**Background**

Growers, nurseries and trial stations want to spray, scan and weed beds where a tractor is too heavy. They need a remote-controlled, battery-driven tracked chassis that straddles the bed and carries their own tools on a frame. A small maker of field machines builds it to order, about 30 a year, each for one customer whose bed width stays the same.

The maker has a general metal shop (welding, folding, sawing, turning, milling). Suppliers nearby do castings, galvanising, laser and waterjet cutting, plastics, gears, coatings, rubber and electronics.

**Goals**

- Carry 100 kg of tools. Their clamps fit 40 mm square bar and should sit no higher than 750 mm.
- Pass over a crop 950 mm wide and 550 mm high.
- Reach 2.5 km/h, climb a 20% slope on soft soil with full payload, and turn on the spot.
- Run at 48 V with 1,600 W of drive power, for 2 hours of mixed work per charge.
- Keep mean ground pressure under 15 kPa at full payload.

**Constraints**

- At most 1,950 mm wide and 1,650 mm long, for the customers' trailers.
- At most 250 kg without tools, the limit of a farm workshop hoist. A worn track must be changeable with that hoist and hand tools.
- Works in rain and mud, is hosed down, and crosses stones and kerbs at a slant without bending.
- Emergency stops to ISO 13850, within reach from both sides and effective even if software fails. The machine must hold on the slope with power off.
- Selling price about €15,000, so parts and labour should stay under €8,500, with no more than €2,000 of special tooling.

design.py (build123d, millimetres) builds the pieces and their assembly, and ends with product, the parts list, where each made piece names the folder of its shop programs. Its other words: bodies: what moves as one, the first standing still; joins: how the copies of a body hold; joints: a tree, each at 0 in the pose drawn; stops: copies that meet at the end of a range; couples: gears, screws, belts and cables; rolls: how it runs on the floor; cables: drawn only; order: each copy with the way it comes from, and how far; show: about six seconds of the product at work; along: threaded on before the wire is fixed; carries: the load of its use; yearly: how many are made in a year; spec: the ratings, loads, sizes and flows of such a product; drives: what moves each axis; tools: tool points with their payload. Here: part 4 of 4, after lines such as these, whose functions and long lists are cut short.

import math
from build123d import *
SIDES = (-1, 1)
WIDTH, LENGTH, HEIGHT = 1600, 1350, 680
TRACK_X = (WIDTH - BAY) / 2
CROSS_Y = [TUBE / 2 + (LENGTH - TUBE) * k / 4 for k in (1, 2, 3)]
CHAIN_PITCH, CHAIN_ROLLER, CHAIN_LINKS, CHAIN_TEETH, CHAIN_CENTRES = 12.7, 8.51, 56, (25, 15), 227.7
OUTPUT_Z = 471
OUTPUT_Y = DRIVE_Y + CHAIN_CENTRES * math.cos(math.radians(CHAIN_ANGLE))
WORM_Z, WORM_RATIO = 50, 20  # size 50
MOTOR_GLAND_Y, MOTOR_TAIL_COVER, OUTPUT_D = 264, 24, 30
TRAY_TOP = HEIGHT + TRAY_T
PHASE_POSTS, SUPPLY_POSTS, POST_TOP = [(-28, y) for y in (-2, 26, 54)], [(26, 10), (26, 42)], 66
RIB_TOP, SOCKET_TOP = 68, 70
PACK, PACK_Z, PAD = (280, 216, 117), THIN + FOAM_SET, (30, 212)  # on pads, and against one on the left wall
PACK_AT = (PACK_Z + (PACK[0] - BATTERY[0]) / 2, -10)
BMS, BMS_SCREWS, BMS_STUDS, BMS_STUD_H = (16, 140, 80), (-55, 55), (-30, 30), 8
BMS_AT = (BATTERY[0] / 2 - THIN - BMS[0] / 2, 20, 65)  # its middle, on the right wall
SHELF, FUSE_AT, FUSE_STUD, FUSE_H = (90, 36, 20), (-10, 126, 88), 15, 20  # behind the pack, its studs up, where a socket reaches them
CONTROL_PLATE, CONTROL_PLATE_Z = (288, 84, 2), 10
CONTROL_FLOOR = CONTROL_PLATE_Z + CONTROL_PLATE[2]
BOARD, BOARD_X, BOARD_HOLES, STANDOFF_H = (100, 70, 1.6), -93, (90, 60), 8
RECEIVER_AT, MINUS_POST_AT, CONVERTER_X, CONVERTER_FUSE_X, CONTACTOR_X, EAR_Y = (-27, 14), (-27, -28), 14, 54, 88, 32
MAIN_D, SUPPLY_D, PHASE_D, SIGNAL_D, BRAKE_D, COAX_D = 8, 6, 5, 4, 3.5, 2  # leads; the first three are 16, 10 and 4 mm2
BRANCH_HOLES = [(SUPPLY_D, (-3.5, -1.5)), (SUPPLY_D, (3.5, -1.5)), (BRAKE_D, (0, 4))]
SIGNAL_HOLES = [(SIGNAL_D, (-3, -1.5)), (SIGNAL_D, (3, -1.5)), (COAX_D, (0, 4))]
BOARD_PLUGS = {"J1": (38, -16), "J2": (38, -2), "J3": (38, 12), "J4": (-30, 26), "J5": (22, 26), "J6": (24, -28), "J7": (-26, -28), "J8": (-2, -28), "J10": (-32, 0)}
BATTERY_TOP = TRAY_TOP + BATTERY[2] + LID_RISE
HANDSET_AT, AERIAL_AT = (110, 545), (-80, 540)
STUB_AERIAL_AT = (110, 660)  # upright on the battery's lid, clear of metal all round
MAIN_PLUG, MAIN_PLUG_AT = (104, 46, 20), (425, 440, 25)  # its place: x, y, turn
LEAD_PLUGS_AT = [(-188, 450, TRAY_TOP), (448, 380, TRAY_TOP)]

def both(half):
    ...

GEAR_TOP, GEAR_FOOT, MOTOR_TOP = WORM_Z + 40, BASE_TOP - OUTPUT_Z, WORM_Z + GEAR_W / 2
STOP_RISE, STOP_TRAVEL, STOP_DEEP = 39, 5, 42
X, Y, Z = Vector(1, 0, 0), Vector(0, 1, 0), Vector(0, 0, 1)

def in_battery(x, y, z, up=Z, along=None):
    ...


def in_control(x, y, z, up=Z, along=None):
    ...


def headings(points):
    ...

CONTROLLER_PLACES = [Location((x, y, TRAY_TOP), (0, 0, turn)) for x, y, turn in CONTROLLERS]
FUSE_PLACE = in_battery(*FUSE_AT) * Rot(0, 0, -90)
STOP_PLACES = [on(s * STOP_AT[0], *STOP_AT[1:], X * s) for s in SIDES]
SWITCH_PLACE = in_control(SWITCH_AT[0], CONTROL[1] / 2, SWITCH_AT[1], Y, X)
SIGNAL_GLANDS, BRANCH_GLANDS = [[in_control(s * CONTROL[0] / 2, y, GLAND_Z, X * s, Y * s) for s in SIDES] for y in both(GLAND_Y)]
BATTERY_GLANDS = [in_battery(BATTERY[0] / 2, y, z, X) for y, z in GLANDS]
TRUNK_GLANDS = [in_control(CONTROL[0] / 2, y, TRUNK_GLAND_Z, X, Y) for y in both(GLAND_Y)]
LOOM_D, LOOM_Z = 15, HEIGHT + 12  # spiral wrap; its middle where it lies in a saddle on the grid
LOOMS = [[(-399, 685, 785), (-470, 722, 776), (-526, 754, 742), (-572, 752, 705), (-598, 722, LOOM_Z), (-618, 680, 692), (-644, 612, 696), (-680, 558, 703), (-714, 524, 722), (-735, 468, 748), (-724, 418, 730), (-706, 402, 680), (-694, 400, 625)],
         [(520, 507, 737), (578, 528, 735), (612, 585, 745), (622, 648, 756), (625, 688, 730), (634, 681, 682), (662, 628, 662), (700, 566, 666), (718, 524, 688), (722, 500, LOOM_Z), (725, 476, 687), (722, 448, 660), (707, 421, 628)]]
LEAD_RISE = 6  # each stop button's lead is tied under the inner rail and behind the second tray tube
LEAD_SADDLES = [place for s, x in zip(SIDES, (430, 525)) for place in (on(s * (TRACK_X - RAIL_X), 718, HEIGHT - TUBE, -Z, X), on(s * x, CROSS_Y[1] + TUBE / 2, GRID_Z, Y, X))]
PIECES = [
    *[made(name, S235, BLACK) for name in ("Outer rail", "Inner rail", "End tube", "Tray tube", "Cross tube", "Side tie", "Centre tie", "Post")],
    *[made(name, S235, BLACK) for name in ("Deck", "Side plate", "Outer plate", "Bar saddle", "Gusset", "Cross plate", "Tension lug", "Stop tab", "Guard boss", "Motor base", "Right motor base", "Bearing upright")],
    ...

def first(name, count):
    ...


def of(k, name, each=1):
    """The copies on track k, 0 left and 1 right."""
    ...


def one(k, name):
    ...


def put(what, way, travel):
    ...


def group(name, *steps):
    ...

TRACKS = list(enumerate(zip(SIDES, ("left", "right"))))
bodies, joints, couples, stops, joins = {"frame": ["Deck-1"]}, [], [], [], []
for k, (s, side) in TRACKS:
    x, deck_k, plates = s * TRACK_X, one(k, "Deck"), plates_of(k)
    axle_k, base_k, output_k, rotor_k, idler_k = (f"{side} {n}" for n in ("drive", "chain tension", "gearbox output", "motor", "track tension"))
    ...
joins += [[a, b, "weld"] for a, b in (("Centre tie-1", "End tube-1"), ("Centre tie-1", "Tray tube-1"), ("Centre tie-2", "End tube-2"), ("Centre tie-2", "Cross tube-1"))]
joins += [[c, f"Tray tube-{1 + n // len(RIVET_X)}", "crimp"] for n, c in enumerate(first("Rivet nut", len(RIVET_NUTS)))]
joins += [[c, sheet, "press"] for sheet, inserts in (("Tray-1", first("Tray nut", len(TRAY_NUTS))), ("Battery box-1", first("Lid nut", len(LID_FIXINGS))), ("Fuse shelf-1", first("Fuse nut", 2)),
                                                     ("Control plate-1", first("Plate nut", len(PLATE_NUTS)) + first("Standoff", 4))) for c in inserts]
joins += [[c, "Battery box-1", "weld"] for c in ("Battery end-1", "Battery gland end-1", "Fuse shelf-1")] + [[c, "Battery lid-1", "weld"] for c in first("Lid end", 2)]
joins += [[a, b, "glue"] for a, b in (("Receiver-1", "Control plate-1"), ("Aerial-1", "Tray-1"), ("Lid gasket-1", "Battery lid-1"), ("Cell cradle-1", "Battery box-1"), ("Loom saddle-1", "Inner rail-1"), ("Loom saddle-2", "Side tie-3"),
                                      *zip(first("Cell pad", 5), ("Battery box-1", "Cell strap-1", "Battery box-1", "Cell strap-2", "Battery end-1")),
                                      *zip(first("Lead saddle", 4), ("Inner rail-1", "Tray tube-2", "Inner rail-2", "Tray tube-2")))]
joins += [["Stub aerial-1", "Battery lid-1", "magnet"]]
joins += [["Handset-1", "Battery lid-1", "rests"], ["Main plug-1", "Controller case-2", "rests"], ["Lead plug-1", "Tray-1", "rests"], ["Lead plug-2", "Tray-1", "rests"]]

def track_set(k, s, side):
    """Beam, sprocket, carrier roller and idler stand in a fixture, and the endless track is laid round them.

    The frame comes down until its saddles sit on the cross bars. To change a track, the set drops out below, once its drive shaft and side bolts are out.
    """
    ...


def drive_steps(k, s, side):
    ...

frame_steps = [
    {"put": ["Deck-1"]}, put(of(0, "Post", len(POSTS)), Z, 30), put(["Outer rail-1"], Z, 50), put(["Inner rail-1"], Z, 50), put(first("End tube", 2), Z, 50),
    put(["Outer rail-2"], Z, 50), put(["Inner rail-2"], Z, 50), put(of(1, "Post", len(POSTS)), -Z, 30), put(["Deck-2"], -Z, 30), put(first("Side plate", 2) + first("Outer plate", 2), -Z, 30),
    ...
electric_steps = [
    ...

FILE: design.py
    group("battery lid", {"put": ["Battery lid-1"]}, put(first("Lid end", 2), -Z, 30), put(["Lid gasket-1"], -Z, 30)), put(["@battery lid"], Z, 40),
    put(["Lid catch-1"], -Y, 10), put(of(0, "Lid screw", 4) + ["Lid screw-9"], -Y, 12), put(of(1, "Lid screw", 4), Y, 12),
    *[step for k, s in enumerate(SIDES) for step in (put([one(k, "Stop button body"), one(k, "Stop button head")], X * s, 60), put([f"Panel nut-{k + 2}"], X * -s, 45))],
    *[{"put": [of(k, "Lead saddle", 2)[0]], "path": [[0, 0, -30], [-s * 150, 0, 0]]} for k, s in enumerate(SIDES)], put(first("Lead saddle", 4)[1::2], Y, 20),
    *[put([one(k, f"Controller {n}") for n in ("base", "case", "terminals")], Z, 80) for k in (0, 1)], put(first("Controller screw", 6) + first("Long controller screw", 2), Z, 70),
    put(["Aerial-1", "Stub aerial-1", "Main plug-1", *first("Lead plug", 2), *first("Loom saddle", 2)], Z, 30), put(["Handset-1", "Handset sticks-1", "Handset keys-1", "Handset switches-1", "Handset handle-1"], Z, 30),
]
order = [*[step for k, track_k in TRACKS for step in track_set(k, *track_k)], group("frame", *frame_steps), put(["@frame"], Z, 260),
         *[step for k, track_k in TRACKS for step in drive_steps(k, *track_k)], *electric_steps]


def lead(d, colour, *way):
    """A cable through these points, and along these axes; where it is near a motor, it rides with it."""
    points = [p.position if isinstance(p, Axis) else Vector(p) for p in way]
    ways = [p.direction * math.copysign(1, p.direction.dot(w)) if isinstance(p, Axis) else w for p, w in zip(way, headings(points))]
    carriers = [f"{'left' if p.X < 0 else 'right'} chain tension" if p.Z < MOTOR_GLAND_Z + 20 else "frame" for p in points]
    return {"d": d, "finish": f"{colour} plastic", "through": [[body, list(p), list(w)] for body, p, w in zip(carriers, points, ways)]}


def strand(k, n):
    """The way of core n of five: through the spiral wrap of track k, and down into its motor's gland."""
    points, side, way = [Vector(p) for p in LOOMS[k]], Z, []
    for p, w in zip([*points, Vector(SIDES[k] * TRACK_X, OUTPUT_Y + MOTOR_GLAND_Y, MOTOR_GLAND_Z)], [*headings(points), -Z]):
        side = (side - w * side.dot(w)).normalized()
        way.append(Axis(p + side.rotate(Axis((0, 0, 0), w), 72 * n) * (LOOM_D - PHASE_D) / 2, w))
    return way


def inside(*points):
    return [in_control(*p).position for p in points]


def by_pack(*points):
    return [in_battery(*p).position for p in points]


def through(gland, at=(0, 0)):
    """Outward through a gland, by this hole of its seal."""
    return [(gland * Pos(*at, z)).z_axis for z in (-11, 28)]


def on_controller(k, x, y, z):
    return (CONTROLLER_PLACES[k] * Pos(x, y, z)).position


def plug(name, along=0):
    """Up out of a plug of the control board."""
    return in_control(BOARD_X + BOARD_PLUGS[name][0] + along, BOARD_PLUGS[name][1], CONTROL_PLATE_Z + STANDOFF_H + BOARD[2] + 7).z_axis


def pole(at, size, end, side):
    """Out of a pole of a plug pair."""
    place = Location((*at[:2], TRAY_TOP + RIB_TOP + size[2] / 2), (0, 0, at[2]))
    return (place * Pos(end * size[0] / 2, side * size[1] / 4, 0)).x_axis


MOTOR_GLAND_Z = OUTPUT_Z + MOTOR_TOP + 10
PHASES = [[on_controller(k, x - out, y, POST_TOP - 2) for out in (5, 28)] for k in (0, 1) for x, y in PHASE_POSTS]
PLUS, MINUS = [[on_controller(k, x + 5, y, POST_TOP - 2) for k in (0, 1)] for x, y in SUPPLY_POSTS]
SOCKETS = [[on_controller(k, x, -58, SOCKET_TOP) for x in (30, 24, 18)] for k in (0, 1)]
BRANCH, SIGNAL = [[[through(gland, at) for _, at in holes] for gland in glands] for glands, holes in ((BRANCH_GLANDS, BRANCH_HOLES), (SIGNAL_GLANDS, SIGNAL_HOLES))]
PACK_PLUS = in_battery(-90, PACK_AT[1] + PACK[1] / 2, FUSE_AT[2] + FUSE_H, Y).z_axis
PACK_MINUS, PACK_TAPS = [in_battery(PACK_AT[0] + PACK[0] / 2, y, z, X).z_axis for y, z in ((88, 110), (10, 90))]
BMS_TAPS = in_battery(BMS_AT[0] - BMS[0] / 2, 62, 95, X).z_axis
BMS_POLES = by_pack(*[(BMS_AT[0] - 2, BMS_AT[1] + y, BMS_AT[2] + BMS[2] / 2 + BMS_STUD_H - 2) for y in BMS_STUDS])
FUSE_POLES, CONVERTER_FUSE_POLES = [[(place * Pos(0, y, FUSE_H)).position for y in both(FUSE_STUD)] for place in (FUSE_PLACE, in_control(CONVERTER_FUSE_X, 0, CONTROL_FLOOR))]
SWITCH_POLES = [(SWITCH_PLACE * Pos(x, 0, -41)).position for x in both(12)]
CONTACTOR_POLES = inside(*[(CONTACTOR_X, y, CONTROL_FLOOR + 53) for y in both(11)])
COIL_POLES = in_control(CONTACTOR_X - 19, 0, CONTROL_FLOOR + 34, X).z_axis
MINUS_POST = inside(*[(*MINUS_POST_AT, CONTROL_FLOOR + up) for up in (17, 23)])
CONVERTER_PLUS = in_control(CONVERTER_X + 16, 26, CONTROL_FLOOR + 14, Y).z_axis
CONVERTER_MINUS, CONVERTER_OUT = inside(*[(CONVERTER_X - 24, y, CONTROL_FLOOR + up) for y, up in ((-16, 10), (-10, 19))])
RECEIVER_PLUGS = inside(*[(RECEIVER_AT[0] + x, RECEIVER_AT[1] - 22, CONTROL_FLOOR + 8) for x in (-7, -11)])
RECEIVER_AERIALS = [in_control(RECEIVER_AT[0] + x, RECEIVER_AT[1] - 16, CONTROL_FLOOR + 13).z_axis for x in both(7)]
STOP_LEADS = [[*[(place * Pos(0, 0, LEAD_RISE)).x_axis for place in LEAD_SADDLES[2 * k:2 * k + 2][::-1]], (STOP_PLACES[k] * Pos(0, 0, -STOP_DEEP)).z_axis] for k in (0, 1)]
MAIN_POLES = [[pole(MAIN_PLUG_AT, MAIN_PLUG, end, side) for end in SIDES] for side in SIDES]
# the main leads run back over the right controller's signal socket
MAIN_RETURN = [[Axis((x, y, 760), (-1, -0.0875, 0)) for x, y in way] for way in (((449.2, 541.3), (368.5, 534.3)), ((447.5, 559.7), (366.9, 552.7)))]

# Rails
# 48 V: 16 LiFePO4 cells, 30 Ah, through the 100 A fuse (plus) and the 100 A protection board (minus) beside them, the main plug
#   and the main switch to the contactor and the minus post, all on 16 mm2: 42 A at rated load, 84 A at peak.
#   A charger takes the place of the main plug's outer half. Each motor controller takes half of that current on 10 mm2 silicone leads.
# 48 V, 5 A: from the contactor's live stud on 10 mm2 to the converter's fuse, and only from there on 0.75 mm2 to the converter.
# 24 V, 3 A: the converter, to J1 of the control board.
# 24 V run, 1.1 A: through both stop buttons in series (J2, J10), to the contactor's coil (J3) and both brakes (J4, J5), each switched by a MOSFET.
#   Either button so drops the contactor and sets the brakes, whatever the software does; the handset's stop switch and a lost signal do so through the MOSFETs.
# 5 V, 0.5 A: the board's regulator, for its processor and the receiver (J6); each aerial hangs on a coax of the receiver.
# Each motor: three phases of 4 mm2 and a six-core Hall and thermistor lead from its controller, which turns the current down when the motor is hot,
#   and a two-core brake lead from J4 or J5, all in one spiral wrap. Each controller takes throttle, direction and enable from J7 or J8, and has a programming lead.
# The leads end in JST plugs at the board: VH for the supply; XH with two ways for a coil, three for a stop button, four for a controller, five for the receiver.
# Nothing but the stub aerial is wired to a lid, and a socket reaches the studs of fuse and protection board from above.
cables = [
    lead(MAIN_D, "red", PACK_PLUS, *by_pack((-75, 125, 108)), FUSE_POLES[0]),
    lead(MAIN_D, "red", FUSE_POLES[1], *by_pack((86, 120, 100), (123, 91, 86), (126, -10, 65), (125, -67, 68), (138, -98, 75)), *through(BATTERY_GLANDS[0]), (363, 405, 760), MAIN_POLES[0][0]),
    lead(MAIN_D, "black", PACK_MINUS, *by_pack((138, 78, 110)), BMS_POLES[1]),
    lead(SIGNAL_D, "white", PACK_TAPS, *by_pack((124, 15, 90), (142, 56, 94)), BMS_TAPS),  # cell taps and thermistor
    lead(MAIN_D, "black", BMS_POLES[0], *by_pack((132, -42, 104), (137, -67, 95)), *through(BATTERY_GLANDS[1]), (345, 445, 768), MAIN_POLES[1][0].position),
    lead(MAIN_D, "red", MAIN_POLES[0][1], (525, 475, 760), (536, 510, 757), (510, 540, 758), *MAIN_RETURN[0], (317, 559, 757), (319, 632, 718), (357, 713, 696), (342, 745, 702), *through(TRUNK_GLANDS[1])[::-1], *inside((103, 24, 30), (57, 23, 38), (13, 15, 45)), SWITCH_POLES[1]),
    lead(MAIN_D, "black", MAIN_POLES[1][1], (522, 492, 767), (540, 528, 768), (516, 562, 768), *MAIN_RETURN[1], (329, 571, 745), (351, 669, 711), (340, 705, 707), *through(TRUNK_GLANDS[0])[::-1], *inside((99, -26, 30), (17, -35, 30)), MINUS_POST[0]),
    lead(MAIN_D, "red", SWITCH_POLES[0], *inside((-31, 5, 52), (1, -6, 61), (49, -12, 66)), CONTACTOR_POLES[0]),
    lead(SUPPLY_D, "red", CONTACTOR_POLES[0], *inside((75, -17, 59), (68, -18, 53)), CONVERTER_FUSE_POLES[0]),
    lead(2.5, "red", CONVERTER_FUSE_POLES[1], *inside((50, 34, 32), (36, 36, 28)), CONVERTER_PLUS),
    lead(2.5, "black", MINUS_POST[0], *inside((-17, -21, 26)), CONVERTER_MINUS),
    lead(SUPPLY_D, "red", CONTACTOR_POLES[1], *inside((118, 19, 56)), *BRANCH[1][1], (354, 731, 736), (343, 640, 743), (308, 559, 740), (309, 515, 743), (328, 486, 749), PLUS[1]),
    lead(SUPPLY_D, "black", MINUS_POST[1], *inside((15, -32, 41), (91, -26, 47), (130, 9, 51)), *BRANCH[1][0], (347, 726, 734), (333, 640, 733), (304, 559, 726), (301, 505, 729), (325, 458, 745), MINUS[1]),
    lead(SUPPLY_D, "red", CONTACTOR_POLES[1], *inside((30, 15, 72), (-31, 19, 73), (-102, 24, 57)), *BRANCH[0][0], (-94, 754, 743), (-121, 705, 776), (-166, 660, 775), PLUS[0]),
    lead(SUPPLY_D, "black", MINUS_POST[1], *inside((-65, -14, 46), (-113, 7, 50)), *BRANCH[0][1], (-99, 737, 735), (-140, 704, 742), (-180, 676, 753), MINUS[0]),
    lead(SIGNAL_D, "black", plug("J1"), *inside((-49, -15, 39), (-32, -12, 43)), CONVERTER_OUT),
    lead(3, "black", plug("J3"), *inside((-51, 10, 37), (-25, 3, 46), (30, 0, 46)), COIL_POLES),
    lead(2.5, "grey", plug("J6", -2.5), *inside((-66, -26, 37), (-52, -20, 37)), RECEIVER_PLUGS[0]),
    lead(2.5, "red", plug("J6", 2.5), *inside((-60, -27, 37), (-46, -23, 36)), RECEIVER_PLUGS[1]),
    lead(COAX_D, "black", RECEIVER_AERIALS[0], *inside((-40, -2, 39), (-69, -7, 53), (-116, -16, 57)), *SIGNAL[0][2], (-85, 704, 725), (-83, 658, 697), (AERIAL_AT[0], AERIAL_AT[1] + 75, TRAY_TOP + 5)),
    lead(COAX_D, "black", RECEIVER_AERIALS[1], *inside((-13, -4, 40), (30, -15, 55), (90, -24, 58)), *SIGNAL[1][2], (332, 711, 756), (298, 692, 810), (229, 671, 826), (STUB_AERIAL_AT[0] + 15, STUB_AERIAL_AT[1], BATTERY_TOP + 3)),
    lead(SIGNAL_D, "yellow", plug("J10"), *inside((-132, -9, 46)), *SIGNAL[0][0], (-121, 722, 716), (-230, 728, 691), (-347, 719, 688), (-394, 706, 668), *STOP_LEADS[0][:2], (-680, 726, 619), STOP_LEADS[0][2]),
    lead(SIGNAL_D, "yellow", plug("J2"), *inside((-44, -8, 46), (9, -19, 58), (84, -25, 54)), *SIGNAL[1][1], (391, 717, 711), (455, 710, 686), (493, 704, 667), *STOP_LEADS[1][:2], (680, 726, 619), STOP_LEADS[1][2]),
    lead(SIGNAL_D, "red", plug("J7"), *inside((-126, -26, 43)), *SIGNAL[0][1], (-83, 702, 738), (-106, 678, 749), (-133, 672, 752), (-168, 655, 760), (-180, 600, 771), (-187, 568, 775), (-199, 558, 766), SOCKETS[0][0]),
    lead(SIGNAL_D, "yellow", plug("J8"), *inside((-84, -29, 46), (-20, -35, 56), (88, -32, 51)), *SIGNAL[1][0], (337, 698, 739), (330, 638, 757), (328, 590, 769), (341, 560, 775), (350, 549, 767), SOCKETS[1][0]),
    lead(SIGNAL_D, "#35b6d6", SOCKETS[0][2], (-220, 543, 764), (-219, 525, 764), (-212, 500, 728), (-195, 481, 697), (LEAD_PLUGS_AT[0][0], LEAD_PLUGS_AT[0][1] + 14, TRAY_TOP + 5)),
    lead(SIGNAL_D, "green", SOCKETS[1][1], (365, 535, 770), (384, 520, 779), (420, 516, 774), (455, 508, 760), (485, 498, 739), *strand(1, 3)),
    lead(BRAKE_D, "red", plug("J4"), *inside((-127, 18, 51)), *BRANCH[0][2], (-129, 741, 732), (-250, 708, 724), (-335, 684, 768), *strand(0, 4)),
    lead(BRAKE_D, "black", plug("J5"), *inside((-63, 27, 50), (-35, 30, 71), (40, 31, 71), (105, 24, 64)), *BRANCH[1][2], (380, 725, 740), (440, 620, 712), (470, 530, 726), (490, 507, 734), *strand(1, 4)),
    lead(4, "grey", SOCKETS[0][1], (-222, 562, 776), (-243, 580, 806), (-275, 612, 806), (-330, 655, 782), *strand(0, 3)),
    *[lead(PHASE_D, colour, *PHASES[n], middle, *strand(0, 2 - n)) for n, (colour, middle) in enumerate((("green", (-340, 640, 760)), ("blue", (-340, 657, 768)), ("yellow", (-340, 676, 781))))],
    *[lead(PHASE_D, colour, *PHASES[3 + n], middle, *strand(1, n)) for n, (colour, middle) in enumerate((("green", (480, 494, 744)), ("blue", (482, 478, 742)), ("yellow", (482, 458, 740))))],
    *[lead(LOOM_D, "black", *loom) for loom in LOOMS],
    lead(3, "#35b6d6", (418, 545, TRAY_TOP + 64), (440, 538, 747), (462, 510, 735), (464, 450, 705), (452, 410, 691), (LEAD_PLUGS_AT[1][0], LEAD_PLUGS_AT[1][1] + 14, TRAY_TOP + 5)),
]

# 800 W at 3000 rpm is 2.55 N m; the worm gives 78% and the chain 95%; the controller allows twice the rated current
RATIO = WORM_RATIO * CHAIN_TEETH[0] / CHAIN_TEETH[1]
RATED = round(2.55 * RATIO * 0.78 * 0.95)

product = {
    "name": "Tracked portal chassis",
    "yearly": 30,
    "pieces": {name: entry for piece in PIECES for name, entry in piece.items()},
    "bodies": bodies,
    "joins": joins,
    "joints": joints,
    "stops": stops,
    "couples": couples,
    "drives": [{"joint": f"{side} drive", "by": [one(k, "Motor stator"), one(k, "Motor rotor")], "rated": RATED, "peak": 2 * RATED, "speed": round(3000 * 6 / RATIO), "brake": True} for k, (_, side) in TRACKS],
    "rolls": {"along": list(-Y), "wheels": [[name, bodies[name][0]] for name in ("left road wheel 1 outer", "right road wheel 1 outer")], "driven_by": "left road wheel 1 outer"},
    "tools": [{"on": "Cross tube-1", "at": [0, CROSS_Y[2], HEIGHT], "payload_kg": 100}],
    "carries": [{"on": [*first("Inner rail", 2), *first("Outer rail", 2), *first("End tube", 2), "Cross tube-1"], "newtons": 1000}],
    "cables": cables,
    "order": order,
    "show": [{"move": {"left drive": 540, "right drive": 540}, "seconds": 3}, {"move": {"left drive": 0, "right drive": 0}, "seconds": 3}],
    "spec": {"grams": 200000, "volts": 48, "watts": 1600, "run_hours": 2},
}
